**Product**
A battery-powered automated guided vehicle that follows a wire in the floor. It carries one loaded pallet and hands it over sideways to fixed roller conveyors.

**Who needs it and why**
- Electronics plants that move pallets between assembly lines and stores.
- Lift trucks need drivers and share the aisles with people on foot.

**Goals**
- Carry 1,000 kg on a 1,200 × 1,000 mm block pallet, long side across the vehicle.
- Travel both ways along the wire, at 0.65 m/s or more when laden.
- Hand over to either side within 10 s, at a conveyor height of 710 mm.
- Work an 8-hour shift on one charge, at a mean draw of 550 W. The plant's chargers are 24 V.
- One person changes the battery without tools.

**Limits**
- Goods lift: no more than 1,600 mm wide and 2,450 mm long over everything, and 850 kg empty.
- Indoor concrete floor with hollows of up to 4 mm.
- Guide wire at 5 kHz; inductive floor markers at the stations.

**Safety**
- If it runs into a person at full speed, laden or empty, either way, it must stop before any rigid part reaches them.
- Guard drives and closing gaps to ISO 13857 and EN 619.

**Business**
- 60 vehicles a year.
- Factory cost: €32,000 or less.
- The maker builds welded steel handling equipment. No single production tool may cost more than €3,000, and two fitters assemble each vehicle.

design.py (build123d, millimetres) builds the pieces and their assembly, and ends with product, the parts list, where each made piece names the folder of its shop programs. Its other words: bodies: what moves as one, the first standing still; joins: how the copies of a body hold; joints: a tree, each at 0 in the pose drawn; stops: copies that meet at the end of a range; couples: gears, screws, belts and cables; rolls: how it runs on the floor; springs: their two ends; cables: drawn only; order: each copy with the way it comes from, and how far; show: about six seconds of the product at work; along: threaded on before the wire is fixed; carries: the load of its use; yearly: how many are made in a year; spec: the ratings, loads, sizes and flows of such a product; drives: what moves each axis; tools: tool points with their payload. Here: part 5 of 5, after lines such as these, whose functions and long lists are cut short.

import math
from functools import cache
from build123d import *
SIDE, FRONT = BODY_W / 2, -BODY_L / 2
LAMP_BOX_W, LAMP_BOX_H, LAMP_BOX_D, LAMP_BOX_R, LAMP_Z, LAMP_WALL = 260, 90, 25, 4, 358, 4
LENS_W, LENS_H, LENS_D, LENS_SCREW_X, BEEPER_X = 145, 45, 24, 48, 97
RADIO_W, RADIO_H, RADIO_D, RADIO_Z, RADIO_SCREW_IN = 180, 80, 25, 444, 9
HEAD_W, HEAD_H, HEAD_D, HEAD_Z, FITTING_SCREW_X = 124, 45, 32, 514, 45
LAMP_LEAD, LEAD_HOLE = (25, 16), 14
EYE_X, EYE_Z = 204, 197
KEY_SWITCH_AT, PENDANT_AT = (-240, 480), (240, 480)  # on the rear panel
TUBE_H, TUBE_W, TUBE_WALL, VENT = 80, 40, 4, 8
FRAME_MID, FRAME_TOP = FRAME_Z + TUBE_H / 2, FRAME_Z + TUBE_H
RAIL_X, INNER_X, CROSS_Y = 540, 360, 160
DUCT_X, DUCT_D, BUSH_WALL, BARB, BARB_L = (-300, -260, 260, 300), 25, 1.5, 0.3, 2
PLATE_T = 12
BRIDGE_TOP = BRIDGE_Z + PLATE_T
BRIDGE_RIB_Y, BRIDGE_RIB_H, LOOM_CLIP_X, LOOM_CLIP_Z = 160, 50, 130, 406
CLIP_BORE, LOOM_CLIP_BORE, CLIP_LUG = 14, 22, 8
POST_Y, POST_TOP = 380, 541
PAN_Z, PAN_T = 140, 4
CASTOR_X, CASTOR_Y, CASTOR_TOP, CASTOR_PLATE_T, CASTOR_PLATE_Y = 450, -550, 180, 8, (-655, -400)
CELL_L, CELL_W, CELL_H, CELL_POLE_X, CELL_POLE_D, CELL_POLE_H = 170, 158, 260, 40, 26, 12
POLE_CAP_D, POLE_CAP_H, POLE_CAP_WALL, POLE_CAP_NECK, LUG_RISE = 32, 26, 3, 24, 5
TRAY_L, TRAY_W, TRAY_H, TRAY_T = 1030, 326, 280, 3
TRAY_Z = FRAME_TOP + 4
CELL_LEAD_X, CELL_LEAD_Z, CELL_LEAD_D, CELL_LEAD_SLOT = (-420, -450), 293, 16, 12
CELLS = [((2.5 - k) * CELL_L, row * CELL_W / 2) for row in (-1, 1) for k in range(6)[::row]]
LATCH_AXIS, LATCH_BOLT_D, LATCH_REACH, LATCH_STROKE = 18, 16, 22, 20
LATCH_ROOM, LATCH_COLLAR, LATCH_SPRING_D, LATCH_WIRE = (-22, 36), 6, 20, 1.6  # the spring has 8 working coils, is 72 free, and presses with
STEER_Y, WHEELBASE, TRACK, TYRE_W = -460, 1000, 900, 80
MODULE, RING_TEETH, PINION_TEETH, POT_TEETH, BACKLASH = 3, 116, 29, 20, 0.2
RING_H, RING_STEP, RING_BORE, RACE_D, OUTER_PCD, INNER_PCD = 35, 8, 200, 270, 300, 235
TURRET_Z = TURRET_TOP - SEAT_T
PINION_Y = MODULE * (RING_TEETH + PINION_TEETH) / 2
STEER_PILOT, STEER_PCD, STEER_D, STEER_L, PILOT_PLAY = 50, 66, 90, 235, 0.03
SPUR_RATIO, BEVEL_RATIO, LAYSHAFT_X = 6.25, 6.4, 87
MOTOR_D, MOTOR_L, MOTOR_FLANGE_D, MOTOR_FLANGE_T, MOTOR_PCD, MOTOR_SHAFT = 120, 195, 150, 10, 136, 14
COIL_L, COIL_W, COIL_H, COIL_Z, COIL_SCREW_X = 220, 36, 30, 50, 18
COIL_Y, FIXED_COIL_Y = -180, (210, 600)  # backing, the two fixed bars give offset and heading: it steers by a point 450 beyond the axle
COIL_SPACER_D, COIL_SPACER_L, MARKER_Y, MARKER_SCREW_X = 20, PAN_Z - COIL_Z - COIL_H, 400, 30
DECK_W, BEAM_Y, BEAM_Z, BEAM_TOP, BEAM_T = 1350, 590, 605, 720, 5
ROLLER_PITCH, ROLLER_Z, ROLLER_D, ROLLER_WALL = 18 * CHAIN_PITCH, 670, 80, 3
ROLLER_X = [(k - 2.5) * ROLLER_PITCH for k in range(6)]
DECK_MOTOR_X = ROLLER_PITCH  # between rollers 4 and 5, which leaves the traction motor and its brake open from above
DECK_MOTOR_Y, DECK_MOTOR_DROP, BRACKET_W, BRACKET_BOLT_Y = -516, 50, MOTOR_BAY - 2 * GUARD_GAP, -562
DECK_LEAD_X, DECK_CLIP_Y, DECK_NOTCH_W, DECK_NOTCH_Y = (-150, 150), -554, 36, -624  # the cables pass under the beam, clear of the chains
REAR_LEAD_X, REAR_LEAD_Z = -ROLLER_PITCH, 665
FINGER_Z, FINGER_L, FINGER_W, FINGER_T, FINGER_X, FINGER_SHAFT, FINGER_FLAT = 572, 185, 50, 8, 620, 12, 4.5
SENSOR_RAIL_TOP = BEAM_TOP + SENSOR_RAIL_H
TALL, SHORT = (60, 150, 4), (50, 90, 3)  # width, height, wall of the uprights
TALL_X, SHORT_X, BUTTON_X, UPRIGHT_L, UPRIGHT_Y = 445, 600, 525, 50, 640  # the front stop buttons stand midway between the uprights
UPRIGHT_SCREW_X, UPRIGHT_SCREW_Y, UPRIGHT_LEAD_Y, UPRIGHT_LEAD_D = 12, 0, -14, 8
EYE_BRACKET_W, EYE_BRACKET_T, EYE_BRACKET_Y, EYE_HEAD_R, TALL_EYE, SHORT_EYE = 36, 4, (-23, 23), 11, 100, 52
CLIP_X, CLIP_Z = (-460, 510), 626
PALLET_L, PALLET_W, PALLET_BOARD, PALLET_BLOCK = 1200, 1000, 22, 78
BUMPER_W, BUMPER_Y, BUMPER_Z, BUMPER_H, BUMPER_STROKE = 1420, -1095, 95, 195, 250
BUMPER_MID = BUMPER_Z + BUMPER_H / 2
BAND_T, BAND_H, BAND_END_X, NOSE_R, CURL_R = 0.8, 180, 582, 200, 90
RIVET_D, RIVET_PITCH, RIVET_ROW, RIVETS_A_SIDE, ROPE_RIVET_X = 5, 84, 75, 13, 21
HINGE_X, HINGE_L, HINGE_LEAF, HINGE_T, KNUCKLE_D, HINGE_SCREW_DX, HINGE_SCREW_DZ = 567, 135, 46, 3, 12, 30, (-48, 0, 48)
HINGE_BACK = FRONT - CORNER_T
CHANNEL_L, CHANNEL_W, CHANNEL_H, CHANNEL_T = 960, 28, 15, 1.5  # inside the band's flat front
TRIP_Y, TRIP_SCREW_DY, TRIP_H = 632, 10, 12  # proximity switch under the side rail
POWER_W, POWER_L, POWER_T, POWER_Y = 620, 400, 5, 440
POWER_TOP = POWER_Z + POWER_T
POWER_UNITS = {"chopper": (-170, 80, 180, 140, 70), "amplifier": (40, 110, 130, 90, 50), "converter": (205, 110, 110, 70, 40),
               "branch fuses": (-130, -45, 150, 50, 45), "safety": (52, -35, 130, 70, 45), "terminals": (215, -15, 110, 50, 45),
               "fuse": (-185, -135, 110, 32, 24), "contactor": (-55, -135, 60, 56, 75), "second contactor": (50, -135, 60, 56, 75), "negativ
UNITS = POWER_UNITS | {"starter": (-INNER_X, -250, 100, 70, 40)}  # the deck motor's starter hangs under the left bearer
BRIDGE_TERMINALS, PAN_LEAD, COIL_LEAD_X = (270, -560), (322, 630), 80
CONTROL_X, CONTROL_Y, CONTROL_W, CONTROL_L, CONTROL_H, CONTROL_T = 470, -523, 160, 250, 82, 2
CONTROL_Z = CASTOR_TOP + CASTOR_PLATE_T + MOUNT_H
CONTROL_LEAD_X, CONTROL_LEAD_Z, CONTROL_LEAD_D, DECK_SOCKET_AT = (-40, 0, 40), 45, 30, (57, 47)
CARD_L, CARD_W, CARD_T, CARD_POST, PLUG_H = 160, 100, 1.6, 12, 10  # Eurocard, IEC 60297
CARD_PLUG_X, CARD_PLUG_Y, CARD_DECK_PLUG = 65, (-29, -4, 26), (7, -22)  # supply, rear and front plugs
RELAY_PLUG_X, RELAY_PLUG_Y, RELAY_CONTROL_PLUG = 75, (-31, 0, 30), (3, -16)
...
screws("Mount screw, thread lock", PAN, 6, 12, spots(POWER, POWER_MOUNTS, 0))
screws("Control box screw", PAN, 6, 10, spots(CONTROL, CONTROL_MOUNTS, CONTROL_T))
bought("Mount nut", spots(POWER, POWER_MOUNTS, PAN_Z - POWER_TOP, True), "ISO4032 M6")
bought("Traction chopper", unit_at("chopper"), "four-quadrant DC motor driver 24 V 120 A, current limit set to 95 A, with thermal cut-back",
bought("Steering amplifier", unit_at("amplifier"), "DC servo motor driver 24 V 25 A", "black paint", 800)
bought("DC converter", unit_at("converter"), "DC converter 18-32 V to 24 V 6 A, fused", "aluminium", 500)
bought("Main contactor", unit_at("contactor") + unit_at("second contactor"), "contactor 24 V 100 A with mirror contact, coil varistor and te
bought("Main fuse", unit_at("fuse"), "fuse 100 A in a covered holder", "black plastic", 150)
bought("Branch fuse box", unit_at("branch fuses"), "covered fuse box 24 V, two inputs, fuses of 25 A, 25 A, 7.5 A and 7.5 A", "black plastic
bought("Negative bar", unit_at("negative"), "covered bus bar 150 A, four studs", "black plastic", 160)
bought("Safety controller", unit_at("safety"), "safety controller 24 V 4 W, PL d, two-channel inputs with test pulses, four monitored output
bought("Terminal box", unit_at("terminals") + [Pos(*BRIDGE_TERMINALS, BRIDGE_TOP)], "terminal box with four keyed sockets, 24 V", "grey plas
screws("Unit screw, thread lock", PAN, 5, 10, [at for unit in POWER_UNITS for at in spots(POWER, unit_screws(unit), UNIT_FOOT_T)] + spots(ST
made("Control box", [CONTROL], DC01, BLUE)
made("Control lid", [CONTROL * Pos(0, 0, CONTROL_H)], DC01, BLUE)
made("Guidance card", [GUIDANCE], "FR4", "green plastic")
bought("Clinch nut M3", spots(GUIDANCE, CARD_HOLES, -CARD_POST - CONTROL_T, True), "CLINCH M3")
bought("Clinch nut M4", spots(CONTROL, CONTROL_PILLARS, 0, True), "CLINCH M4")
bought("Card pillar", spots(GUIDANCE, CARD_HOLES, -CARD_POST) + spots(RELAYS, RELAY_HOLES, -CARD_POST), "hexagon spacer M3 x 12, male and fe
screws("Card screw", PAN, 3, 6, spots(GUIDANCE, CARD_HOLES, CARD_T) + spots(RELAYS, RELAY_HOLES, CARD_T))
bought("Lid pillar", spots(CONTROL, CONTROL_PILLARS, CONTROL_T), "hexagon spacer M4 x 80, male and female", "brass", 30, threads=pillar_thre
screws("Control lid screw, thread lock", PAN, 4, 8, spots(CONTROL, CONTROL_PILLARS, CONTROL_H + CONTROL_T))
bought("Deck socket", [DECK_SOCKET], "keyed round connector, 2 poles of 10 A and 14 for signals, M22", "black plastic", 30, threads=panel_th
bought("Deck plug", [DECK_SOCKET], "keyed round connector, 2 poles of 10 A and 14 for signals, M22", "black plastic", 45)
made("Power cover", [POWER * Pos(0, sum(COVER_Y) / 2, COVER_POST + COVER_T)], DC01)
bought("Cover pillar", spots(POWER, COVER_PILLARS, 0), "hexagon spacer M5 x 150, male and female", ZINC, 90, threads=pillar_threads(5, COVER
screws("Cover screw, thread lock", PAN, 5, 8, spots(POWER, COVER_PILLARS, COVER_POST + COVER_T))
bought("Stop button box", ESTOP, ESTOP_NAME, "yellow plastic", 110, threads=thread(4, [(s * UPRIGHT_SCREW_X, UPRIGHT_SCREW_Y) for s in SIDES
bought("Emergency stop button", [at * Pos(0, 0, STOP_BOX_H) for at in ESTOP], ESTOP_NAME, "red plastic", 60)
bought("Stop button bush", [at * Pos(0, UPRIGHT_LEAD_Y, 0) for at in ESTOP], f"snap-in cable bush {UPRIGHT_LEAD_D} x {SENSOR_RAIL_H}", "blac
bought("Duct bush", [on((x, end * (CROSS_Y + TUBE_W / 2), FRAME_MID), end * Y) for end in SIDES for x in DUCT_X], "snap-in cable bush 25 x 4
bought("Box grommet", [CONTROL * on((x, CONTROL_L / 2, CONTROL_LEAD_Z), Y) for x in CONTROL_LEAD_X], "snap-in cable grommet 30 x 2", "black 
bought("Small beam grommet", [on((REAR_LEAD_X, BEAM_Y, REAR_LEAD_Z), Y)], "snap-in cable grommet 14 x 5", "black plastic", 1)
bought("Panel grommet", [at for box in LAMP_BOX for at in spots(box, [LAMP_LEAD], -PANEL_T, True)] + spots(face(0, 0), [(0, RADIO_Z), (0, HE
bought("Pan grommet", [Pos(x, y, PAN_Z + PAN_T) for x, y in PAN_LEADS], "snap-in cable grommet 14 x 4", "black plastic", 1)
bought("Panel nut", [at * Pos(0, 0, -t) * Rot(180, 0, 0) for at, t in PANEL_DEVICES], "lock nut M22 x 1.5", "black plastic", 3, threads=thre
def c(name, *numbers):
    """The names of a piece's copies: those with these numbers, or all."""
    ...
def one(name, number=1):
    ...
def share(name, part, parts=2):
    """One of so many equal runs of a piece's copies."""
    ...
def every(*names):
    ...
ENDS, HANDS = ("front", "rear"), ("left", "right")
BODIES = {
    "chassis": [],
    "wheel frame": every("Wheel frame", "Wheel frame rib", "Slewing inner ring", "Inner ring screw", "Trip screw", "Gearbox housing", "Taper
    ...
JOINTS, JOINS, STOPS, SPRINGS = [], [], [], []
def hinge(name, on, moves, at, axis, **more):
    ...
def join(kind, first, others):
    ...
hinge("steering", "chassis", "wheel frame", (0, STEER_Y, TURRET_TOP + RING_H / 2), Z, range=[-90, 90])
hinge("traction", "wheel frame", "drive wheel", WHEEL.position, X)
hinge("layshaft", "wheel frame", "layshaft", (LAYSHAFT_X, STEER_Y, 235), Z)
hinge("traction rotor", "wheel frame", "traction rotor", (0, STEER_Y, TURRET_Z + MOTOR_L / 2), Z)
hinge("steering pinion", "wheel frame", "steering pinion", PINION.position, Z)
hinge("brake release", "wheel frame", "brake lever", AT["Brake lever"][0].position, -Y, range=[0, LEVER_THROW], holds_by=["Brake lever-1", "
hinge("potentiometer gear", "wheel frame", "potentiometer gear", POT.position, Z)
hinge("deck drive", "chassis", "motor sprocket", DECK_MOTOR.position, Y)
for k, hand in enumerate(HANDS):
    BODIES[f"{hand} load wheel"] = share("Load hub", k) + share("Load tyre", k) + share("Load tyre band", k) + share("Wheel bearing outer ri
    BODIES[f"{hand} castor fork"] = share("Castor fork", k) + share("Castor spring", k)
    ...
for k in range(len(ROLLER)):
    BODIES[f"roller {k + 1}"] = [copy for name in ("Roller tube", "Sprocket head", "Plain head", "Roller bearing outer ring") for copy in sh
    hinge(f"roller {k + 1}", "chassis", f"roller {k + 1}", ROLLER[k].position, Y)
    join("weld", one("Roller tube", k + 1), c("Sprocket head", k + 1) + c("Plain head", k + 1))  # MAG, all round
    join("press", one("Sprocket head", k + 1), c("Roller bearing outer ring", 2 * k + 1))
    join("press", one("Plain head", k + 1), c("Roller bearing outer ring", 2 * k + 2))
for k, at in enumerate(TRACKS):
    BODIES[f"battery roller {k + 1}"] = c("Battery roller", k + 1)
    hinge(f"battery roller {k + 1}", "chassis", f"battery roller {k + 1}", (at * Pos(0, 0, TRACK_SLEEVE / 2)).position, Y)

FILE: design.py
JOINTS += [
    {"name": "battery plug", "type": "slide", "on": "chassis", "moves": "battery plug", "at": tuple(BATTERY_SOCKET.position), "axis": tuple(Z), "range": [0, PLUG_LIFT], "comes_out": True},
    {"name": "battery latch", "type": "slide", "on": "chassis", "moves": "battery latch", "at": tuple(LATCH.position), "axis": tuple(Y), "range": [0, LATCH_STROKE]},
    {"name": "battery", "type": "slide", "on": "chassis", "moves": "battery", "at": (0, 0, TRAY_Z), "axis": tuple(-X), "range": [0, TRAY_L + 100], "comes_out": True,
     "lifts_off": True, "after": {"battery latch": LATCH_STROKE}, "holds_by": ["Battery latch bolt-1", "Tray catch-1"]},
]
STOPS += [{"joint": "battery latch", "at": end, "between": ["Battery latch bolt-1", "Battery latch case-1"]} for end in (0, LATCH_STROKE)]
STOPS += [{"joint": "battery", "at": 0, "between": ["Tray end-1", "Battery buffer-1"]}, {"joint": "battery plug", "at": 0, "between": ["Battery plug-1", "Battery socket-1"]}]
SPRINGS.append({"copy": "Battery latch spring-1", "from": ["battery latch", tuple(AT["Battery latch spring"][0].position)], "to": ["chassis", tuple(LATCH.position + Y * LATCH_ROOM[1])]})
JOINTS.append({"name": "pallet", "type": "slide", "on": "chassis", "moves": "pallet", "at": (0, 0, ROLLER_Z + ROLLER_D / 2), "axis": (1, 0, 0), "range": [0, PALLET_L + 100],
               "loose": True, "after": {"left load stop": 90, "right load stop": 90}})

# A push of 10 N moves the band in by 20 mm and turns a hinge by 4 degrees, which takes its flag off the switch; laden, the vehicle stands 190 mm later, at 75 N.
for e, end in enumerate(ENDS):
    BODIES[f"{end} bumper"] = share("Bumper band", e) + share("Edge strip", e) + share("Bumper channel", e) + share("Band rivet", e) + share("Channel rivet", e) + share("Rope rivet", e)
    JOINS += [[rivet, one("Bumper band", e + 1), "stake"] for rivet in share("Band rivet", e) + share("Rope rivet", e)]
    JOINS += [[rivet, one("Bumper channel", e + 1), "stake"] for rivet in share("Channel rivet", e)]
    JOINTS.append({"name": f"{end} bumper", "type": "slide", "on": "chassis", "moves": f"{end} bumper", "at": (0, -SIDES[e] * BUMPER_Y, BUMPER_MID), "axis": (0, -SIDES[e], 0), "range": [0, BUMPER_STROKE]})
    SPRINGS.append({"copy": one("Bumper band", e + 1), "from": [f"{end} left hinge", (SIDES[e] * (HINGE_X + HINGE_SCREW_DX), -SIDES[e] * BAND_BACK, BUMPER_MID)],
                    "to": [f"{end} bumper", (0, -SIDES[e] * BAND_FRONT, BUMPER_MID)]})
    for k, hand in enumerate(HANDS):
        leaf = f"{end} {hand} hinge"
        BODIES[leaf] = share("Moving hinge leaf", 2 * e + k, 4) + share("Band screw", 2 * e + k, 4) + share("Band washer", 2 * e + k, 4) + share("Band nut", 2 * e + k, 4) + share(f"{hand.title()} bumper flag", e)
        # The band keeps the leaf within this range; the leaf has no stop of its own
        hinge(leaf, "chassis", leaf, HINGES[2 * e + k].position, SIDES[k] * Z, range=[-15, 55], flexes=one("Bumper band", e + 1))

# Welds are MAG fillets, laid in a jig
for k in range(2):
    rail = one(f"{HANDS[k].title()} side rail")
    join("weld", rail, c("Cross member") + c("Left corner post", 1 + k) + c("Right corner post", 2 - k) + c("Fork plate", 1 + 3 * k) + c("Castor plate", 1 + k))
    join("weld", one("End member", k + 1), c("Left corner post", k + 1) + c("Right corner post", k + 1) + share("Inner rail", k))
    join("weld", one("Cross member", k + 1), share("Inner rail", k) + share("Battery rail", k))
    join("weld", one("Inner rail", k + 1), c("Bridge leg", k + 1, k + 3) + c("Castor plate", k + 1))
    join("weld", one("Inner rail", k + 3), c("Rear deck post", k + 1) + c("Fork plate", 2 + k) + c("Lid stand", k + 1) + c("Floor pan"))
    join("weld", one("Front deck post", k + 1), c("Bridge") + c("Post cap", k + 1))
    join("weld", one("Rear deck post", k + 1), c("Post cap", k + 3))
    join("weld", one("Deck bearer", k + 1), every("Front deck beam", "Rear deck beam") + c("Deck foot", k + 1, k + 3))
    join("weld", one("Sensor rail", k + 1), c(f"{ENDS[k].title()} deck beam"))
    join("weld", one("Side tie", k + 1), c("Stop plate", k + 1) + share("Tie bracket", k) + share("Nip guard", k))
    join("snap", one("Cross member", k + 1), share("Duct bush", k))
join("weld", "Bridge-1", every("Bridge leg", "Bridge rib", "Bridge pad"))
join("weld", "Front deck beam-1", every("Guard sill", "Short guard sill"))
join("weld", "Wheel frame-1", c("Wheel frame rib"))
join("weld", "Battery tray-1", every("Tray end", "Tray catch"))
join("weld", "Left side rail-1", c("Latch post"))
join("weld", "Right side rail-1", c("Battery stop"))
join("press", "Drive hub-1", c("Drive tyre band"))
join("press", "Front panel-1", c("Clinch nut", 1, 2, 3, 4, 9))
join("press", "Rear panel-1", c("Clinch nut", 5, 6, 7, 8))
join("press", "Control box-1", every("Clinch nut M3", "Clinch nut M4"))
JOINS += [[tube, one(f"Rivet nut M{d}", k + 1), "crimp"] for d, seats in RIVET_NUTS.items() for k, (tube, _) in enumerate(seats)]  # pulled up until they bulge behind the wall
join("snap", "Sensor rail-1", c("Tall upright bush") + share("Short upright bush", 0) + share("Stop button bush", 1))
join("snap", "Sensor rail-2", share("Short upright bush", 1) + share("Stop button bush", 0))
join("snap", "Front panel-1", c("Panel grommet", 1, 3, 4))
join("snap", "Rear panel-1", c("Panel grommet", 2))
join("snap", "Control box-1", c("Box grommet"))
join("snap", "Battery lid-1", c("Battery grommet"))
join("snap", "Floor pan-1", c("Pan grommet"))
join("snap", "Rear deck beam-1", c("Small beam grommet"))
join("glue", "Stop post-1", c("Stop buffer"))
join("glue", "Relay box-1", c("Name plate"))
for k, cell in enumerate(c("Battery cell")):
    join("rests", cell, c("Battery tray"))
    join("press", cell, share("Pole cap", k, len(CELLS)))

CHAIN_LOOPS = [("roller 4", "deck drive", one("Motor chain", 1)), ("roller 5", "deck drive", one("Motor chain", 2)), ("roller 3", "roller 4", one("Roller chain", 3)),
               ("roller 2", "roller 3", one("Roller chain", 2)), ("roller 1", "roller 2", one("Roller chain", 1)), ("roller 6", "roller 5", one("Roller chain", 4))]
sprocket = lambda joint: "Motor sprocket-1" if joint == "deck drive" else one("Sprocket head", joint[-1])
COUPLES = [
    {"follows": "layshaft", "drive": "traction", "ratio": BEVEL_RATIO, "between": ["Gearbox layshaft-1", "Gearbox output shaft-1"], "unit": True},
    {"follows": "traction rotor", "drive": "layshaft", "ratio": -SPUR_RATIO, "between": ["Gearbox input pinion-1", "Gearbox layshaft-1"], "unit": True},
    {"follows": "steering pinion", "drive": "steering", "ratio": RING_TEETH / PINION_TEETH, "between": ["Steering pinion-1", "Slewing gear ring-1"]},
    {"follows": "potentiometer gear", "drive": "steering", "ratio": RING_TEETH / POT_TEETH, "between": ["Potentiometer gear-1", "Slewing gear ring-1"]},
    *[{"follows": a, "drive": b, "between": [sprocket(a), sprocket(b)], "belt": chain} for a, b, chain in CHAIN_LOOPS],
]


# ---------------------------------------------------------------- order of assembly
def put(copies, way=Z, travel=100):
    return [{"put": copies, "from": tuple(way), "travel": travel}]


def each(copies, way=Z, travel=100):
    return [step for copy in copies for step in put([copy], way, travel)]

def axis_of(copy):
    name, number = copy.rsplit("-", 1)
    return Vector(*[round(v, 6) for v in Plane(AT[name][int(number) - 1]).z_dir])


def along(copies, travel=None, sense=1):
    """Pieces that come along their own Z, as screws do; those from one side share a step."""
    ways = {}
    for copy in copies:
        ways.setdefault(tuple(axis_of(copy) * sense), []).append(copy)
    return [step for way, some in ways.items() for step in put(some, way, travel or SCREWS[some[0].rsplit("-", 1)[0]][2] + 2)]


def group(name, steps, way=Z, travel=100):
    return [{"group": name, "steps": steps}, *put(["@" + name], way, travel)]


def start(copies):
    return [{"put": copies}]


CHASSIS_STEPS = [
    *start(c("Cross member")), *put(c("Left side rail"), -X), *put(c("Right side rail"), X), *put(c("Inner rail")), *put(c("End member")), *put(every("Left corner post", "Right corner post"), Z, 500),
    *put(c("Fork plate"), -Z, 140), *put(c("Castor plate")), *put(c("Floor pan")), *put(every("Battery rail", "Bridge leg", "Rear deck post", "Lid stand", "Latch post", "Battery stop")),
    *group("bridge", [*start(c("Bridge")), *put(c("Bridge rib")), *put(c("Bridge pad"), -Z)]), *put(c("Front deck post")), *put(c("Post cap")), *along(c("Rivet nut M5")[:-2] + every("Rivet nut M6", "Rivet nut M8"), 30),
    *along(c("Duct bush"), 45), *along(c("Pan grommet"), 20), *along(c("Cable clip", 5) + c("Loom clip", 1), 20), *along(c("Clip screw, thread lock", 5, 6)),
    *[step for k in range(2) for step in put(share("Battery roller", k) + share("Battery roller sleeve", k), Z, 60)],
    *[{"put": share("Crush sleeve", k), "path": [(0, end * 45, 0), (0, 0, 450)]} for k, end in enumerate(SIDES)],
    *along(c("Battery roller bolt")), *along(c("Battery roller washer"), 25), *along(c("Battery roller nut"), 25),
]
WHEEL_STEPS = []
for k, hand in enumerate(HANDS):
    out, bearing = SIDES[k] * X, lambda j: c("Wheel bearing inner ring", 2 * k + j) + c("Wheel bearing outer ring", 2 * k + j)
    WHEEL_STEPS += group(f"{hand} load wheel", [*start(share("Load hub", k)), *put(share("Load tyre", k) + share("Load tyre band", k), out), *put(bearing(1), out, 30), *put(share("Inner spacer", k), -out), *put(bearing(2), -out, 30)], -Z, 220)
    WHEEL_STEPS += [*put(share("Outer spacer", k), -Z), *put(share("Axle shim", k), -Z), *put(share("Load axle", k), out, 180), *put(share("Axle washer", k), -out, 40), *put(share("Axle nut", k), -out, 40)]
    WHEEL_STEPS += each(share("Castor shim", k)[::-1], -Z, 60)
    WHEEL_STEPS += put([copy for name in ("Castor top", "Castor fork", "Castor arm", "Castor spring", "Castor wheel") for copy in share(name, k)], -Z, CASTOR_TOP + 5)
WHEEL_STEPS += along(c("Castor bolt"))

DRIVE_STEPS = [
    *start(c("Wheel frame")), *put(c("Wheel frame rib"), -Z), *put(every("Slewing inner ring", "Slewing gear ring")), *along(c("Inner ring screw")), *along(c("Trip screw")),
    *put(c("Coil hanger"), -Z), *along(c("Hanger screw, thread lock", 1, 2)),
    *put(every("Gearbox housing", "Gearbox input pinion", "Gearbox layshaft", "Gearbox output shaft", "Taper bearing cone", "Taper bearing cup", "Lip seal"), -Z, 280), *along(c("Gearbox screw")),
    *put(every("Traction motor stator", "Traction motor rotor")), *along(c("Motor screw")),
    *group("drive wheel", [*start(c("Drive hub")), *put(every("Drive tyre", "Drive tyre band"), X)], -X, 120), *along(c("Wheel bolt")),
    *put(every("Steering gearmotor", "Steering gearmotor output"), -Z), *along(c("Steering motor screw")), *put(c("Parallel key", 1), Y, 20), *put(c("Steering pinion")), *along(c("Hub set screw", 1), 16),
    *put(c("Pinion guard")), *along(c("Guard screw, thread lock", 1, 2)),
    *put(every("Steering potentiometer", "Potentiometer shaft"), -Z), *along(c("Potentiometer screw")), *put(c("Potentiometer gear")), *along(c("Gear set screw")),
    *put(c("Potentiometer guard")), *along(c("Guard screw, thread lock", 3, 4)),
    *put(c("Guidance coil bar", 1), -Z), *along(c("Hanger screw, thread lock", 3, 4)), *along(c("Cable gland", 1), 12),
]
DRIVE_UNIT_STEPS = [
    *group("drive unit", DRIVE_STEPS, -Z, 560), *along(c("Gear ring screw")), *along(c("Steering limit switch"), 220),
    *put(every("Tachogenerator stator", "Tachogenerator rotor")), *put(every("Brake magnet", "Brake disc", "Brake lever")), *along(c("Brake screw")),
    *group("steering stop", [*start(c("Stop post")), *put(c("Stop buffer"), -Z, 40)], -Y, 50), *along(c("Stop post screw")),
]

ELECTRIC_STEPS = [
    *put(c("Coil spacer"), -Z), *[step for k in (2, 3) for step in group(f"coil bar {k}", [*start(c("Guidance coil bar", k)), *along(c("Cable gland", k), 12)], -Z)],
    *along(c("Rear coil screw")), *put(c("Marker reader"), -Z), *along(c("Marker screw, thread lock")), *along(c("Rubber mount"), 15), *along(c("Mount nut"), 15),
    *put(c("Bumper switch"), -Z), *along(c("Bumper switch screw")),
    *put(c("Power panel"), Z, 400), *along(c("Mount screw, thread lock")),
    *put(every("Traction chopper", "Steering amplifier", "DC converter", "Main contactor", "Main fuse", "Branch fuse box", "Negative bar", "Safety controller", "Terminal box"), Z, 150),
    *along(c("Unit screw, thread lock")), *along(c("Cover pillar"), 10), *put(c("Power cover"), Z, 250), *along(c("Cover screw, thread lock")),
    *group("control box", [*start(c("Control box")), *along(every("Clinch nut M3", "Clinch nut M4"), 10)], X, 200), *along(c("Box grommet"), 10), *along(c("Control box screw"), CONTROL_H + 10),
    *along(c("Card pillar", 1, 2, 3, 4), 6), *along(c("Lid pillar"), 6), *put(c("Guidance card")), *along(c("Card screw", 1, 2, 3, 4)),
    *group("control lid", [*start(c("Control lid")), *put(c("Deck socket"), Z, 30), *put(c("Panel nut", 5), -Z, 30)], Z, 40), *along(c("Control lid screw, thread lock")),
    *put(c("Battery socket"), -X), *along(c("Socket screw")), *along(c("Buffer shim"), 20), *along(c("Battery buffer"), 20),
    *put(every("Battery latch case", "Battery latch bolt", "Battery latch spring"), X, 40), *along(c("Latch screw, thread lock"), 60),
    *put(c("Rear lid"), Z, 300), *along(c("Lid screw, thread lock")),
]

def roller_steps(k):
    """A roller slides in between the webs from its side of the deck, hangs on its bush, and is then bolted to the front web."""
    part, side = lambda name: share(name, k, len(ROLLER)), math.copysign(1, ROLLER_X[k])
    bearing = lambda j: c("Roller bearing inner ring", 2 * k + j) + c("Roller bearing outer ring", 2 * k + j)
    steps = [*start(part("Roller tube")), *put(part("Sprocket head"), -Y, 30), *put(part("Plain head"), Y, 30), *put(bearing(1), -Y, 30), *put(bearing(2), Y, 30),
             *put(part("Roller axle"), Y, 2 * BEAM_Y), *along(part("Roller spacer"), 20, -1)]
    return [*group(f"roller {k + 1}", steps, side * X, DECK_W / 2 + ROLLER_D - abs(ROLLER_X[k])), *along(part("Axle bush"), 40), *along(part("Roller washer"), 10),
            *along(part("Roller bolt, thread lock") + part("Bush bolt, thread lock"))]


DECK_STEPS = [*start(c("Deck bearer")), *put(c("Deck foot"), -Z), *put(every("Front deck beam", "Rear deck beam")), *put(c("Sensor rail")), *put(every("Guard sill", "Short guard sill"), Y, 30),
              *along(c("Rivet nut M5")[-2:], 30), *put(c("Deck motor starter"), -Z), *along(c("Starter screw")), *roller_steps(3)]
DECK_STEPS += group("deck motor", [*start(c("Motor bracket")), *put(every("Deck gearmotor", "Deck gearmotor output"), Y), *along(c("Deck motor screw, thread lock")), *put(c("Parallel key", 2), X, 20),
                                   *put(c("Motor sprocket"), -Y, 60), *along(c("Hub set screw", 2), 16)], Y, 120) + along(c("Bracket bolt, thread lock"))
DECK_STEPS += [step for k in (2, 1, 0, 4, 5) for step in roller_steps(k)]
DECK_STEPS += along(c("Small beam grommet"), 20) + [{"put": [chain], "in_place": "opened"} for chain in every("Motor chain", "Roller chain")]
for k in range(2):
    out = -SIDES[k] * X
    DECK_STEPS += group(f"{HANDS[1 - k]} side tie", [*start(share("Side tie", k)), *put(share("Stop plate", k) + share("Tie bracket", k), -out), *put(share("Nip guard", k), -out), *put(share("Stop finger", k), -Z, 230),
                                                   *put(share("Stop gearmotor", k) + share("Stop gearmotor output", k), out), *along(share("Stop motor screw", k)),
                                                   *along(share("Finger washer", k), 10), *along(share("Finger screw, thread lock", k))], out)

DECK_STEPS += [
    *along(c("Tie bolt, thread lock")), {"put": every("Chain guard", "Short chain guard"), "path": [(0, 4.5, 0), (0, 0, 140)]}, *along(c("Guard screw, thread lock")[4:]), *put(every("Tall upright", "Short upright")),
    *along(c("Stop button bush"), 30), *put(every("Stop button box", "Emergency stop button")),
    *put(c("Tall sensor bracket") + c("Short sensor bracket", 1, 2), -Y, 60), *put(c("Short sensor bracket", 3, 4), Y, 60), *along(c("Upright screw, thread lock"), 32),
    *[{"put": bushes, "path": [(0, 0, 32), (0, end * 60, 0)]} for end, bushes in zip(SIDES, (c("Tall upright bush") + share("Short upright bush", 0), share("Short upright bush", 1)))], *along(c("Photocell"), 50),
    *along(c("Card pillar", 5, 6, 7, 8), 6), *put(c("Relay card"), -Y), *along(c("Card screw", 5, 6, 7, 8)), *along(c("Cable clip", 1, 2, 3, 4) + c("Loom clip", 2, 3), 20), *along(c("Clip screw, thread lock", 1, 2, 3, 4, 7, 8)),
    *put(c("Relay box"), -Y, 120), *along(c("Box screw, thread lock")), *put(c("Name plate"), -Y, 20), *along(c("Bonding screw"), 90),
]

CLOSING_STEPS = [
    *put(c("Battery side panel"), -X), *put(c("Side panel"), X), *along(c("Side panel bolt, thread lock")),
    {"group": "battery", "steps": [*start(c("Battery tray")), *along(c("Tray end"), 20), *put(c("Tray catch"), Y, 20), *put(c("Battery cell"), Z, 310), *along(c("Pole cap"), 20),
                                   *put(c("Battery lid"), Z, 60), *along(c("Battery lid screw")), *along(c("Battery grommet"), 10)]},
    {"put": ["@battery"], "from": tuple(-X), "travel": TRAY_L + 120, "aside": {"Battery latch bolt-1": (0, LATCH_STROKE, 0)}}, *put(c("Battery plug"), Z, PLUG_LIFT), *put(c("Deck plug"), Z, 30),
]
for e, end in enumerate(ENDS):
    out, part = SIDES[e] * Y, lambda name: share(name, e)
    steps = [*start(c(f"{end.title()} panel")), *along(c("Clinch nut", 5, 6, 7, 8) + c("Panel grommet", 2) if e else c("Clinch nut", 1, 2, 3, 4, 9) + c("Panel grommet", 1, 3, 4), 10),
             *group(f"{end} lamp", [*start(part("Lamp housing")), *along(part("Beeper"), 30), *along(c("Panel nut", e + 1), 30), *along(part("Amber lamp"), 20), *along(part("Lamp screw"))], out, 30),
             *along(part("Lamp housing screw"))]
    steps += [*along(every("Key switch", "Pendant socket"), 30), *along(c("Panel nut", 3, 4), 30)] if e else [*along(every("Transceiver", "Data head"), 20), *along(c("Fitting screw, thread lock"))]
    CLOSING_STEPS += group(f"{end} panel", steps, out) + along(part("Edge screw, thread lock")) + along(part("Eye bolt"), 20)
    CLOSING_STEPS += [] if e else put(c("Earthing strap"), out) + along(every("Strap screw", "Earthing screw"))
    CLOSING_STEPS += [*put(part("Corner plate"), out), *along(part("Corner screw, thread lock")), *put(part("Fixed hinge leaf") + part("Moving hinge leaf"), out), *along(part("Hinge screw"))]
    CLOSING_STEPS += [{"group": f"{end} bumper", "steps": [*start(part("Bumper band")), *put(part("Edge strip")[:1]), *put(part("Edge strip")[1:], -Z), *along(part("Bumper channel"), 450),
                                                           *along(part("Band rivet") + part("Channel rivet") + part("Rope rivet"), 12)]}, *put([f"@{end} bumper"], -Z, 200)]
    CLOSING_STEPS += [*put(part("Left bumper flag") + part("Right bumper flag"), -Z, 170), *along(part("Band screw")), *along(part("Band washer"), 15), *along(part("Band nut"), 15)]

ORDER = [*CHASSIS_STEPS, *WHEEL_STEPS, *DRIVE_UNIT_STEPS, *ELECTRIC_STEPS, *put(c("Deck shim")), *group("deck", DECK_STEPS, Z, 200), *along(c("Deck bolt")), *CLOSING_STEPS, *put(c("Pallet"), Z, 200)]


# ---------------------------------------------------------------- cables
def run(d, *corners, body="chassis"):
    """Points with their headings along straight runs, each corner rounded to four diameters where there is room."""
    p = [Vector(v) for v in corners]
    stations = [(p[0], p[1] - p[0])]
    for k in range(1, len(p) - 1):
        a, b = p[k] - p[k - 1], p[k + 1] - p[k]
        cut = min(4 * d * math.tan(math.radians(a.get_angle(b)) / 2), a.length * (0.9 if k == 1 else 0.48), b.length * (0.9 if k == len(p) - 2 else 0.48))
        stations += [(p[k] - a.normalized() * cut, a), (p[k] + b.normalized() * cut, b)]
    return [[body, [round(v, 1) for v in at], [round(v, 3) for v in way.normalized()]] for at, way in stations + [(p[-1], p[-1] - p[-2])]]


def cable(d, *corners, body="chassis", finish="black rubber"):
    return {"d": d, "finish": finish, "through": run(d, *corners, body=body)}


def lead(d, *corners, body="chassis"):
    return cable(d, *corners, body=body, finish="grey plastic")


def terminal(unit, k, above=0, base=None):
    x, y = base or (POWER_UNITS[unit][0], POWER_Y + POWER_UNITS[unit][1])
    return Vector(x, y, (BRIDGE_TOP if base else POWER_TOP) + POWER_UNITS[unit][4] + 10 + above) + Vector(unit_terminals(unit)[k])


def to(unit, k, z, base=None):
    """Down onto a terminal from the height z."""
    end = terminal(unit, k, 0, base)
    return [Vector(end.X, end.Y, z), end]


def off(unit, k, z, base=None):
    return to(unit, k, z, base)[::-1]


to_bridge = lambda k, z=455: to("terminals", k, z, BRIDGE_TERMINALS)
to_rear = lambda k, z=300: to("terminals", k, z)
PLUG_X, JUNCTION_Y = -INNER_X - TUBE_W / 2 - 13, STEER_Y + 84
JUNCTION_Z, DECK_PLUG_AT, CARD_TOP, RELAY_FACE = TURRET_Z + 110, DECK_SOCKET.position, GUIDANCE.position.Z + CARD_T, -BEAM_Y - CARD_POST - CARD_T
in_clip = lambda bore: (STEER_Y + BRIDGE_RIB_Y + PLATE_T + bore / 2 + 1, LOOM_CLIP_Z + bore / 2 + CLIP_LUG)
LOOP_Z = JUNCTION_Z + 90  # beyond the clips the looms stand in a loop that follows the steering
SIGNAL_LOOM, POWER_LOOM, UNDER_BEAM, LEAD_Z = in_clip(CLIP_BORE), in_clip(LOOM_CLIP_BORE), BEAM_Z - LOOM_CLIP_BORE / 2 - 1, TRAY_Z + CELL_LEAD_Z
to_starter = lambda k: [(STARTER * Pos(*unit_terminals("starter")[k], z)).position for z in (95, UNITS["starter"][4] + 10)]
LUGS = [at + Z * (CELL_POLE_H + LUG_RISE) for at in POLES]
in_box = lambda k: (CONTROL_X + CONTROL_LEAD_X[k], CONTROL_Y + CONTROL_L / 2 + 60, CONTROL_Z + CONTROL_LEAD_Z)
card_plug = lambda x, y, z=CARD_TOP + PLUG_H: (CONTROL_X - y, CONTROL_Y + x, z)
on_card = lambda k, y: [(CONTROL_X + CONTROL_LEAD_X[k], CONTROL_Y + CONTROL_L / 2 - 8, CONTROL_Z + CONTROL_LEAD_Z), card_plug(CARD_PLUG_X, y, CONTROL_Z + CONTROL_LEAD_Z + 12), card_plug(CARD_PLUG_X, y)]
on_relays = lambda x, y, out=40: [(x, RELAY_FACE - out, RELAY_Z + y), (x, RELAY_FACE - PLUG_H, RELAY_Z + y)]
to_safety = lambda k, z=300: to("safety", k, z)
RED = "red rubber"


def duct(k, dx, dz, top):
    """Down from the power panel, and forward through a duct of both cross members."""
    x, z = DUCT_X[k] + dx, FRAME_MID + dz
    return [(x, 220, top), (x, 220, z), (x, -230, z)]


def battery_lead(k, lug, straight, y, finish):
    """Out of an end pole's cap and through the lid, to the plug."""
    x, plug_y = CELL_LEAD_X[k], POST_Y + 13 * SIDES[k]
    inside = run(11, lug, lug + Y * straight, (x, y, LEAD_Z), (x, 200, LEAD_Z), body="battery")
    return {"d": 11, "finish": finish, "through": inside + run(11, (x, 260, LEAD_Z), (PLUG_X, plug_y, LEAD_Z), (PLUG_X, plug_y, PLUG_Z + 100), body="battery plug")}


def drive_cable(dx, dy, dz, *source, finish="black rubber"):
    """From the power panel to the traction motor's terminal box."""
    x, y, z = DUCT_X[1] + dx, POWER_LOOM[0] + dy, POWER_LOOM[1] + dz
    fixed = run(9, *source, (x, 410, 312), *duct(1, dx, dz, 312), (x, -230, z), (-200, y, z), (dx - 16, y, z), (dx - 16, y, LOOP_Z))
    return {"d": 9, "finish": finish, "through": fixed + run(9, *[(dx - 12, JUNCTION_Y - 10 + dy, up) for up in (LOOP_Z, JUNCTION_Z + 50)], body="wheel frame")}


def into_relay_box(side, dx, dz, plug, out=55):
    """Through a clip under the front beam and a notch in the box's floor, to a plug of the relay card."""
    x, y, z = DECK_LEAD_X[side > 0] + dx, -609 + dz, RELAY_Z + plug[1]
    return [(x, -480, UNDER_BEAM + dz), (x, y, UNDER_BEAM + dz), (x, y, max(z, 660)), (x, RELAY_FACE - out - 10, max(z, 660)), *on_relays(*plug, out + 10)]


# Supply rails; every branch has its fuse at its source, and its own return to the negative bar
#   BAT  24 V, 240 Ah: twelve cells, battery plug, 100 A fuse, 25 mm2. Feeds the two main contactors, and through 7.5 A the DC converter and the card's battery gauge (1.5 mm2).
#   PWR  24 V, 100 A, behind the two contactors in series: traction chopper (42 A, 95 at peak; 25 mm2), and through the branch fuse box the steering amplifier (15 A, 25 at peak; 25 A, 4 mm2),
#        the deck motor's starter (14 A, 22 at peak; 25 A, 4 mm2) and the relay card's two stop gearmotors (2 A, 4 at peak; 7.5 A, 1.5 mm2).
#   CTL  24 V, 6 A, from the converter through the key switch: safety controller, guidance card (5 V inside), relay coils, sensors, lamps; 4 A in all.
# Loads and inputs
#   traction motor: chopper, two cables of 16 mm2    steering gearmotor and its tachometer: amplifier, a cable with two cores of 4 mm2 and a screened pair
#   brake coil (1 A): safety output 3, then the brake relay on the guidance card, signal loom        deck gearmotor and its brake: starter, which the relay card commands
#   tachogenerator, potentiometer, front coil bar, brake lever's switch: guidance card, signal loom  limit switches, front lamp, beeper, transceiver, data head: bridge terminal box
#   fixed coil bars, marker reader, rear lamp, pendant's data, set values: rear terminal box         stop gearmotors and their raised contacts: relay card, deck cables
# Stop circuit: the safety controller
#   in:   each of the four bumper switches and four stop buttons, on two channels and a cable of its own; key switch; pendant's enabling button; both mirror contacts;
#         brake lever's switch; RUN and WIRE from the guidance card
#         WIRE needs the front bar's signal to go ahead, and that of both fixed bars to back; laden, the vehicle stands 230 mm after the leading bar has lost the wire
#   out:  1 and 2, one contactor each; 3, the brake's feed; 4, READY to the guidance card
#   A stop drops outputs 1 to 3. After a stop button they stay off until the key is turned to reset; after a bumper, until it has been free for 2 s. A stuck contactor bars the restart.
#   With the key at manual, holding the enabling button mutes the bumpers and WIRE, and the pendant backs the vehicle off at creep speed.
#   At a station the contactors stay in and the card's brake relay drops: the deck works with the vehicle on its brake.
# Leads that share a way are drawn as one cable, and their lugs, plugs and ties are left off
CABLES = [
    # battery
    *[cable(10, a, b, body="battery") for a, b in zip(LUGS[1::2], LUGS[2::2])],
    battery_lead(0, LUGS[0], 37, 25, RED),
    battery_lead(1, LUGS[-1], 35, 146, "black rubber"),
    # power panel
    cable(11, (PLUG_X, POST_Y - 13, PLUG_Z - 35), (PLUG_X, POST_Y - 13, 255), (PLUG_X, 290, 255), *to("fuse", 0, 275), finish=RED),
    cable(11, (PLUG_X, POST_Y + 13, PLUG_Z - 35), (PLUG_X, POST_Y + 13, 232), (PLUG_X - 20, 270, 232), (-330, 272, 300), (60, 272, 300), *to("negative", 0, 300)),
    cable(11, *off("fuse", 1, 314), *to("contactor", 0, 314), finish=RED),
    cable(11, *off("contactor", 1, 314), *to("second contactor", 0, 314), finish=RED),
    cable(11, *off("second contactor", 1, 314), *to("chopper", 2, 314), finish=RED),
    cable(11, *off("negative", 1, 314), *to("chopper", 3, 314)),
    cable(9, *off("second contactor", 1, 308), *to("branch fuses", 5, 308), finish=RED),
    cable(9, *off("fuse", 1, 290), *to("branch fuses", 4, 290), finish=RED),
    cable(6, *off("branch fuses", 2, 295), *to("amplifier", 2, 295), finish=RED),
    cable(6, *off("negative", 2, 312), *to("amplifier", 3, 312)),
    cable(4, *off("branch fuses", 3, 280), *to("converter", 0, 280), finish=RED),
    cable(4, *off("negative", 2, 286), *to("converter", 1, 286)),
    lead(6, *off("converter", 2, 290), *to_rear(2, 290)),
    lead(5, *off("amplifier", 1, 300), *to_rear(0)),
    lead(5, (-80, 520, 235), (-45, 520, 235), (-45, 440, 290), *to_rear(0, 290)),
    *[lead(4, (x, 333, 240), (x, 352, 240), (x, 352, 275), *to_safety(0, 275)) for x in (POWER_UNITS["contactor"][0], POWER_UNITS["second contactor"][0])],
    lead(7, *off("safety", 5, 275), *to_rear(0, 275)),
    # looms along the frame: power on the left, signals on the right
    drive_cable(-5, -5, -3, *off("chopper", 0, 312), finish=RED),
    drive_cable(5, 5, -3, *off("chopper", 1, 312)),
    drive_cable(0, 0, 6, *off("amplifier", 0, 312)),
    *[cable(6, *off(unit, 0, z), (-286, y, z), (DUCT_X[0] + dx, y - 25, 290), *duct(0, dx, 3, 290), (DUCT_X[0] + dx, -230, 390), *to_starter(k), finish=finish)
      for unit, y, z, dx, k, finish in (("branch fuses", 355, 290, -4, 3, RED), ("negative", 310, 326, 4, 2, "black rubber"))],
    {"d": 12, "finish": "grey plastic", "through": run(12, *to_bridge(0, 470)[::-1], (229, SIGNAL_LOOM[0], 470), (160, *SIGNAL_LOOM), (14, *SIGNAL_LOOM), (14, SIGNAL_LOOM[0], LOOP_Z))
     + run(12, (11, JUNCTION_Y - 9, LOOP_Z), (11, JUNCTION_Y - 9, JUNCTION_Z + 50), body="wheel frame")},
    lead(10, *to_rear(1)[::-1], (DUCT_X[2], 380, 300), *duct(2, 0, 0, 300), (DUCT_X[2], -230, 270), (CONTROL_X, -230, 270), *on_card(1, CARD_PLUG_Y[1])),
    lead(6, in_box(1), *on_card(1, CARD_PLUG_Y[0])),
    *[cable(4, *off(unit, k, 306), (x, 220, 306), *duct(3, dx, 4, 306), (DUCT_X[3] + dx, -230, 250), (510 + dx, -230, 250), Vector(in_box(2)) + X * dx, Vector(in_box(2)) + (dx, -100, 0),
            DECK_PLUG_AT + (dx, 6, -42), DECK_PLUG_AT + (dx, 6, -20), finish=finish) for unit, k, x, dx, finish in (("branch fuses", 1, 0, -3, RED), ("negative", 3, 260, 3, "black rubber"))],
    lead(9, *to_bridge(3)[::-1], (432, -500, 455), (432, -320, 410), in_box(0), *on_card(0, CARD_PLUG_Y[2])),
    lead(5, card_plug(*CARD_DECK_PLUG), card_plug(*CARD_DECK_PLUG, CARD_TOP + 28), DECK_PLUG_AT + (0, -4, CARD_TOP + 28 - DECK_PLUG_AT.Z), DECK_PLUG_AT + (0, -4, -20)),
    # on the wheel frame, to the motor's terminal box
    cable(7, (0, STEER_Y + PINION_Y - STEER_D / 2, 170), (0, STEER_Y + 140, 170), (0, STEER_Y + 140, 262), (0, JUNCTION_Y + 3, 262), (0, JUNCTION_Y + 3, JUNCTION_Z), body="wheel frame"),
    lead(4, (POT_AT[0] - 14, STEER_Y + POT_AT[1] - 8, 260), (45, STEER_Y + 105, 265), (11, JUNCTION_Y + 2, 265), (11, JUNCTION_Y + 2, JUNCTION_Z), body="wheel frame"),
    lead(5, (COIL_LEAD_X, STEER_Y + COIL_Y, COIL_Z + COIL_H - 10), (COIL_LEAD_X, STEER_Y + COIL_Y, 110), (50, STEER_Y + COIL_Y + 20, 200), (40, STEER_Y - 110, 262), (0, STEER_Y - 87, 266), (0, STEER_Y - 87, 335), (-62, STEER_Y - 50, 375), (-75, STEER_Y + 35, 390), (-23, JUNCTION_Y - 5, JUNCTION_Z + 10), body="wheel frame"),
    lead(4, (-39, STEER_Y + 39, TURRET_Z + MOTOR_L + 12), (-55, STEER_Y + 58, TURRET_Z + MOTOR_L + 5), (-50, JUNCTION_Y - 8, JUNCTION_Z + 35), (-23, JUNCTION_Y - 8, JUNCTION_Z + 30), body="wheel frame"),
    lead(4, (39, STEER_Y + 39, TURRET_Z + MOTOR_L + 45), (55, STEER_Y + 58, TURRET_Z + MOTOR_L + 38), (50, JUNCTION_Y - 8, JUNCTION_Z + 35), (23, JUNCTION_Y - 8, JUNCTION_Z + 30), body="wheel frame"),
    # front: switches, lamp, beeper and data links, to the terminal box on the bridge
    lead(4, (-INNER_PCD / 2, STEER_Y, BRIDGE_TOP + 30), (-INNER_PCD / 2, STEER_Y, 425), (-150, -605, 425), (150, -605, 455), *to_bridge(1)),
    lead(4, (0, STEER_Y - INNER_PCD / 2, BRIDGE_TOP + 30), (0, STEER_Y - INNER_PCD / 2, 445), *to_bridge(1, 445)),
    lead(4, (INNER_PCD / 2, STEER_Y, BRIDGE_TOP + 30), (INNER_PCD / 2, STEER_Y, 410), (170, -500, 445), *to_bridge(1, 445)),
    lead(4, (LAMP_LEAD[0], FRONT - LAMP_BOX_D, LAMP_Z + LAMP_LEAD[1]), (LAMP_LEAD[0], -675, LAMP_Z + LAMP_LEAD[1]), (150, -640, 455), *to_bridge(2)),
    lead(3, (BEEPER_X - 9, FRONT - 12, LAMP_Z + 7), (LAMP_LEAD[0] + 4, FRONT - 12, LAMP_Z + LAMP_LEAD[1]), (LAMP_LEAD[0] + 4, -680, LAMP_Z + LAMP_LEAD[1]), (155, -645, 450), *to_bridge(2, 450)),
    *[lead(5, (0, FRONT - BARB_L - 1, z), (0, -660, z), (150, -640, 470), *to_bridge(2, 470)) for z in (RADIO_Z, HEAD_Z)],
    # stop circuit: front and rear bumper switches, stop buttons, key switch and enabling button, to the safety controller
    *[lead(4, (s * (RAIL_X - 13), -TRIP_Y - 12, 124), (s * 325, -TRIP_Y - 12, 122), (s * 325, -540, FRAME_MID - 5), (s * 325, -300, FRAME_MID - 5), *duct(k, 0, -5, 284)[::-1], (s * 150, 220, 284), *to_safety(1, 284)) for s, k in zip(SIDES, (0, 3))],
    *[lead(4, (s * (RAIL_X - 13), TRIP_Y + 14, 124), (s * 380, TRIP_Y + 14, 122), (s * PAN_LEAD[0], PAN_LEAD[1], 118), (s * PAN_LEAD[0], PAN_LEAD[1], 295), *to_safety(2, 295)) for s in SIDES],
    *[lead(4, (s * TALL_X, UPRIGHT_Y - UPRIGHT_LEAD_Y, SENSOR_RAIL_TOP + BARB_L + 1), (s * TALL_X, UPRIGHT_Y - UPRIGHT_LEAD_Y, 690), (s * 425, 612, 650), (s * 425, 612, 570), (s * 310, 645, 430), (s * 310, 645, 305), *to_safety(3, 305)) for s in SIDES],
    *[lead(4, (s * BUTTON_X, UPRIGHT_LEAD_Y - UPRIGHT_Y, SENSOR_RAIL_TOP + BARB_L + 1), (s * BUTTON_X, UPRIGHT_LEAD_Y - UPRIGHT_Y, 690), (s * 580, -612, 650), (s * 580, -612, 580), (s * 480, -500, 580), (s * 480, 500, 580),
            (s * 450, 612, 580), (s * 318, 645, 430), (s * 318, 645, 305), *to_safety(3, 305)) for s in SIDES],  # from the front buttons, rearward under the deck
    *[lead(4, (-x + 6, -FRONT - 20, z), (-x + 6, 640, z), (-x + 6, 640, 312), *to_safety(4, 312)) for x, z in (KEY_SWITCH_AT, PENDANT_AT)],
    # rear: antennas and panel, to the terminal box on the power panel
    lead(5, (COIL_LEAD_X, FIXED_COIL_Y[0], COIL_Z + COIL_H - 10), (COIL_LEAD_X, FIXED_COIL_Y[0], 285), *to_rear(3, 285)),
    lead(5, (COIL_LEAD_X, FIXED_COIL_Y[1], COIL_Z + COIL_H - 10), (COIL_LEAD_X, FIXED_COIL_Y[1], 168), (324, 560, 168), (324, 560, 285), *to_rear(3, 285)),
    lead(5, (0, MARKER_Y, PAN_Z - BARB_L - 1), (0, MARKER_Y, 168), (60, 226, 168), (60, 226, 300), *to_rear(0)),
    lead(4, (-LAMP_LEAD[0], LAMP_BOX_D - FRONT, LAMP_Z + LAMP_LEAD[1]), (-LAMP_LEAD[0], 660, LAMP_Z + LAMP_LEAD[1]), (-LAMP_LEAD[0], 660, 320), *to_rear(2, 320)),
    lead(3, (9 - BEEPER_X, 12 - FRONT, LAMP_Z + 7), (-LAMP_LEAD[0] - 4, 12 - FRONT, LAMP_Z + LAMP_LEAD[1]), (-LAMP_LEAD[0] - 4, 655, LAMP_Z + LAMP_LEAD[1]), (-LAMP_LEAD[0] - 4, 655, 308), *to_rear(2, 308)),
    *[lead(6, (-x, -FRONT - 20, z), (-x, 645, z), (-x, 645, 316), *to_rear(2, 316)) for x, z in (KEY_SWITCH_AT, PENDANT_AT)],
    # deck: two cables loop from the plug up to the relay card
    *[cable(8, DECK_PLUG_AT + (dx, 0, 46), DECK_PLUG_AT + (dx, 0, 85), (578 + dx, -495 - 4 * dx, 450), (560 + dx, -520 - 4 * dx, 520), (440, -500 - 4 * dx, 548), (280, -480 - 2 * dx, 548), (235, -380 - 2 * dx, 548), (DECK_LEAD_X[1] + dx, -380 - 2 * dx, 555),
            *into_relay_box(1, dx, -2, plug)) for dx, plug in ((4.5, (RELAY_PLUG_X, 0)), (-4.5, RELAY_CONTROL_PLUG))],
    cable(9, (DECK_MOTOR_X - 46, -290, ROLLER_Z - DECK_MOTOR_DROP), (130, -290, 605), (70, -240, 590), (-240, -240, 590), (-270, -262, 470), *to_starter(1)),
    lead(5, *to_starter(0)[::-1], (-290, -300, 470), (-270, -320, 590), (DECK_LEAD_X[0] - 4, -400, UNDER_BEAM), *into_relay_box(-1, -4, 0, (-RELAY_PLUG_X, 0), 40)),
    *[lead(5, (s * (STOP_FACE_X + 22), -s * 125, FINGER_Z), (s * (STOP_FACE_X + 22), -s * 160, FINGER_Z), (s * 560, -s * 250, 535), (s * 480, -s * 250, 545), (s * 295, -s * 250, 545), *way,
           *into_relay_box(s, 0, 6, (s * RELAY_PLUG_X, RELAY_PLUG_Y[2]), 30)) for s, way in ((-1, [(-312, 170, 580), (-312, -330, 580), (DECK_LEAD_X[0], -400, UNDER_BEAM)]), (1, [(DECK_LEAD_X[1], -380, 555)]))],
]


def photocell_lead(x, wall, eye, end):
    """From the cell's tail down through the upright and the rail, and in a loop to the clip on the beam."""
    tail, hole, z, s = UPRIGHT_Y + 5, UPRIGHT_Y - UPRIGHT_LEAD_Y, SENSOR_RAIL_TOP + wall + eye, math.copysign(1, x)
    clip, spread = abs(CLIP_X[x * -end > 0]), 2 if abs(x) == TALL_X else -2
    return [(x, end * tail, z), (x, end * hole, z), (x, end * hole, 705), (s * (clip + 38), end * 625, 705), (s * (clip + 44), end * 600, CLIP_Z - 5 + spread), (s * (clip + 20), end * 598, CLIP_Z - 5 + spread)]


for s in SIDES:
    for x, wall, eye, dz in ((TALL_X, TALL[2], TALL_EYE, -3), (SHORT_X, SHORT[2], SHORT_EYE, -7)):
        CABLES.append(lead(3, *photocell_lead(s * x, wall, eye, -1), (s * 200, -598, CLIP_Z + dz), (s * 130, RELAY_FACE - 30, 630), *on_relays(s * RELAY_PLUG_X, RELAY_PLUG_Y[0], 30)))
    CABLES.append(lead(3, *photocell_lead(s * SHORT_X, SHORT[2], SHORT_EYE, 1), (REAR_LEAD_X + s * 60, 598, CLIP_Z - 7), (REAR_LEAD_X + s * 2, 612, REAR_LEAD_Z), (REAR_LEAD_X + s * 2, 480, REAR_LEAD_Z),
                       (REAR_LEAD_X - 20, 450, 592 + 2 * s), (-314, 300, 592 + 2 * s), (-314, -330, 592 + 2 * s), (DECK_LEAD_X[0] + 4, -410, UNDER_BEAM + 2 * s), *into_relay_box(-1, 4, 2 * s - 2, (s * RELAY_PLUG_X, RELAY_PLUG_Y[0]), 25)))

# Wire ropes stay each band against swinging: two from the eyes, two from the hinge leaves. Their loops and ferrules are left off
for e, end in enumerate(ENDS):
    for k, s in enumerate(SIDES):
        way, tie = -SIDES[e], BUMPER_MID - RIVET_ROW
        for body, a, b in (("chassis", (s * EYE_X, FRONT - 13, EYE_Z), (-s * ROPE_RIVET_X, BAND_FRONT + BAND_T + 3.5, BUMPER_MID)),
                           (f"{end} {HANDS[k]} hinge", (s * (HINGE_X + HINGE_SCREW_DX), HINGE_BACK - 8, BUMPER_MID + 24), (s * 2.5 * RIVET_PITCH, BAND_FRONT + BAND_T + CHANNEL_T + 3.5, tie))):
            a, b = [Vector(way * x, way * y, z) for x, y, z in (a, b)]
            CABLES.append({"d": 2, "finish": "steel", "through": run(2, a, b, body=body)[:1] + run(2, a, b, body=f"{end} bumper")[1:]})

PAYLOAD = 1000

product = {
    "name": "Automated guided transport vehicle (wire-guided AGV) with a roller deck",
    "yearly": 60,
    "pieces": PIECES,
    "bodies": BODIES,
    "joins": JOINS,
    "joints": JOINTS,
    "stops": STOPS,
    "couples": COUPLES,
    "springs": SPRINGS,
    "drives": [
        {"joint": "traction", "by": ["Traction motor stator-1", "Traction motor rotor-1"], "rated": 120, "peak": 280, "speed": 330, "brake": True},
        {"joint": "steering", "by": ["Steering gearmotor-1", "Steering gearmotor output-1"], "rated": 180, "peak": 320, "speed": 45},
        {"joint": "deck drive", "by": ["Deck gearmotor-1", "Deck gearmotor output-1"], "rated": 35, "peak": 55, "speed": 300, "brake": True},
        *[{"joint": f"{hand} load stop", "by": [one("Stop gearmotor", 2 - k), one("Stop gearmotor output", 2 - k)], "rated": 6, "peak": 12, "speed": 60} for k, hand in enumerate(HANDS)],
    ],
    "tools": [{"on": "Roller axle-3", "at": (ROLLER_X[2], 0, ROLLER_Z), "payload_kg": PAYLOAD}],  # the load stands in the middle of the deck, on all six rollers
    "carries": [{"on": c("Roller tube"), "newtons": PAYLOAD * 9.81}],
    "rolls": {"along": (0, -1, 0), "driven_by": "traction",
              "wheels": [["traction", "Drive tyre-1"], *[[f"{hand} {wheel}", one(tyre, k + 1)] for k, hand in enumerate(HANDS) for wheel, tyre in (("load wheel", "Load tyre"), ("castor wheel", "Castor wheel"))]]},
    "cables": CABLES,
    "order": ORDER,
    "show": [
        {"move": {"traction": 360}, "seconds": 1.5},
        {"move": {"steering": 60}, "seconds": 0.8},
        {"move": {"steering": -45}, "seconds": 1},
        {"move": {"steering": 0, "left load stop": 90, "right load stop": 90}, "seconds": 0.8},
        {"move": {"deck drive": 720, "pallet": 2 * math.pi * ROLLER_D}, "seconds": 1.7},
        {"move": {"deck drive": 0, "pallet": 0}, "seconds": 1.2},
        {"move": {"left load stop": 0, "right load stop": 0}, "seconds": 0.6},
    ],
    "spec": {"size": [BUMPER_W, -2 * BUMPER_Y, SENSOR_RAIL_TOP + TALL[1]], "grams": 700000, "volts": 24, "watts": 550, "run_hours": 8},
}
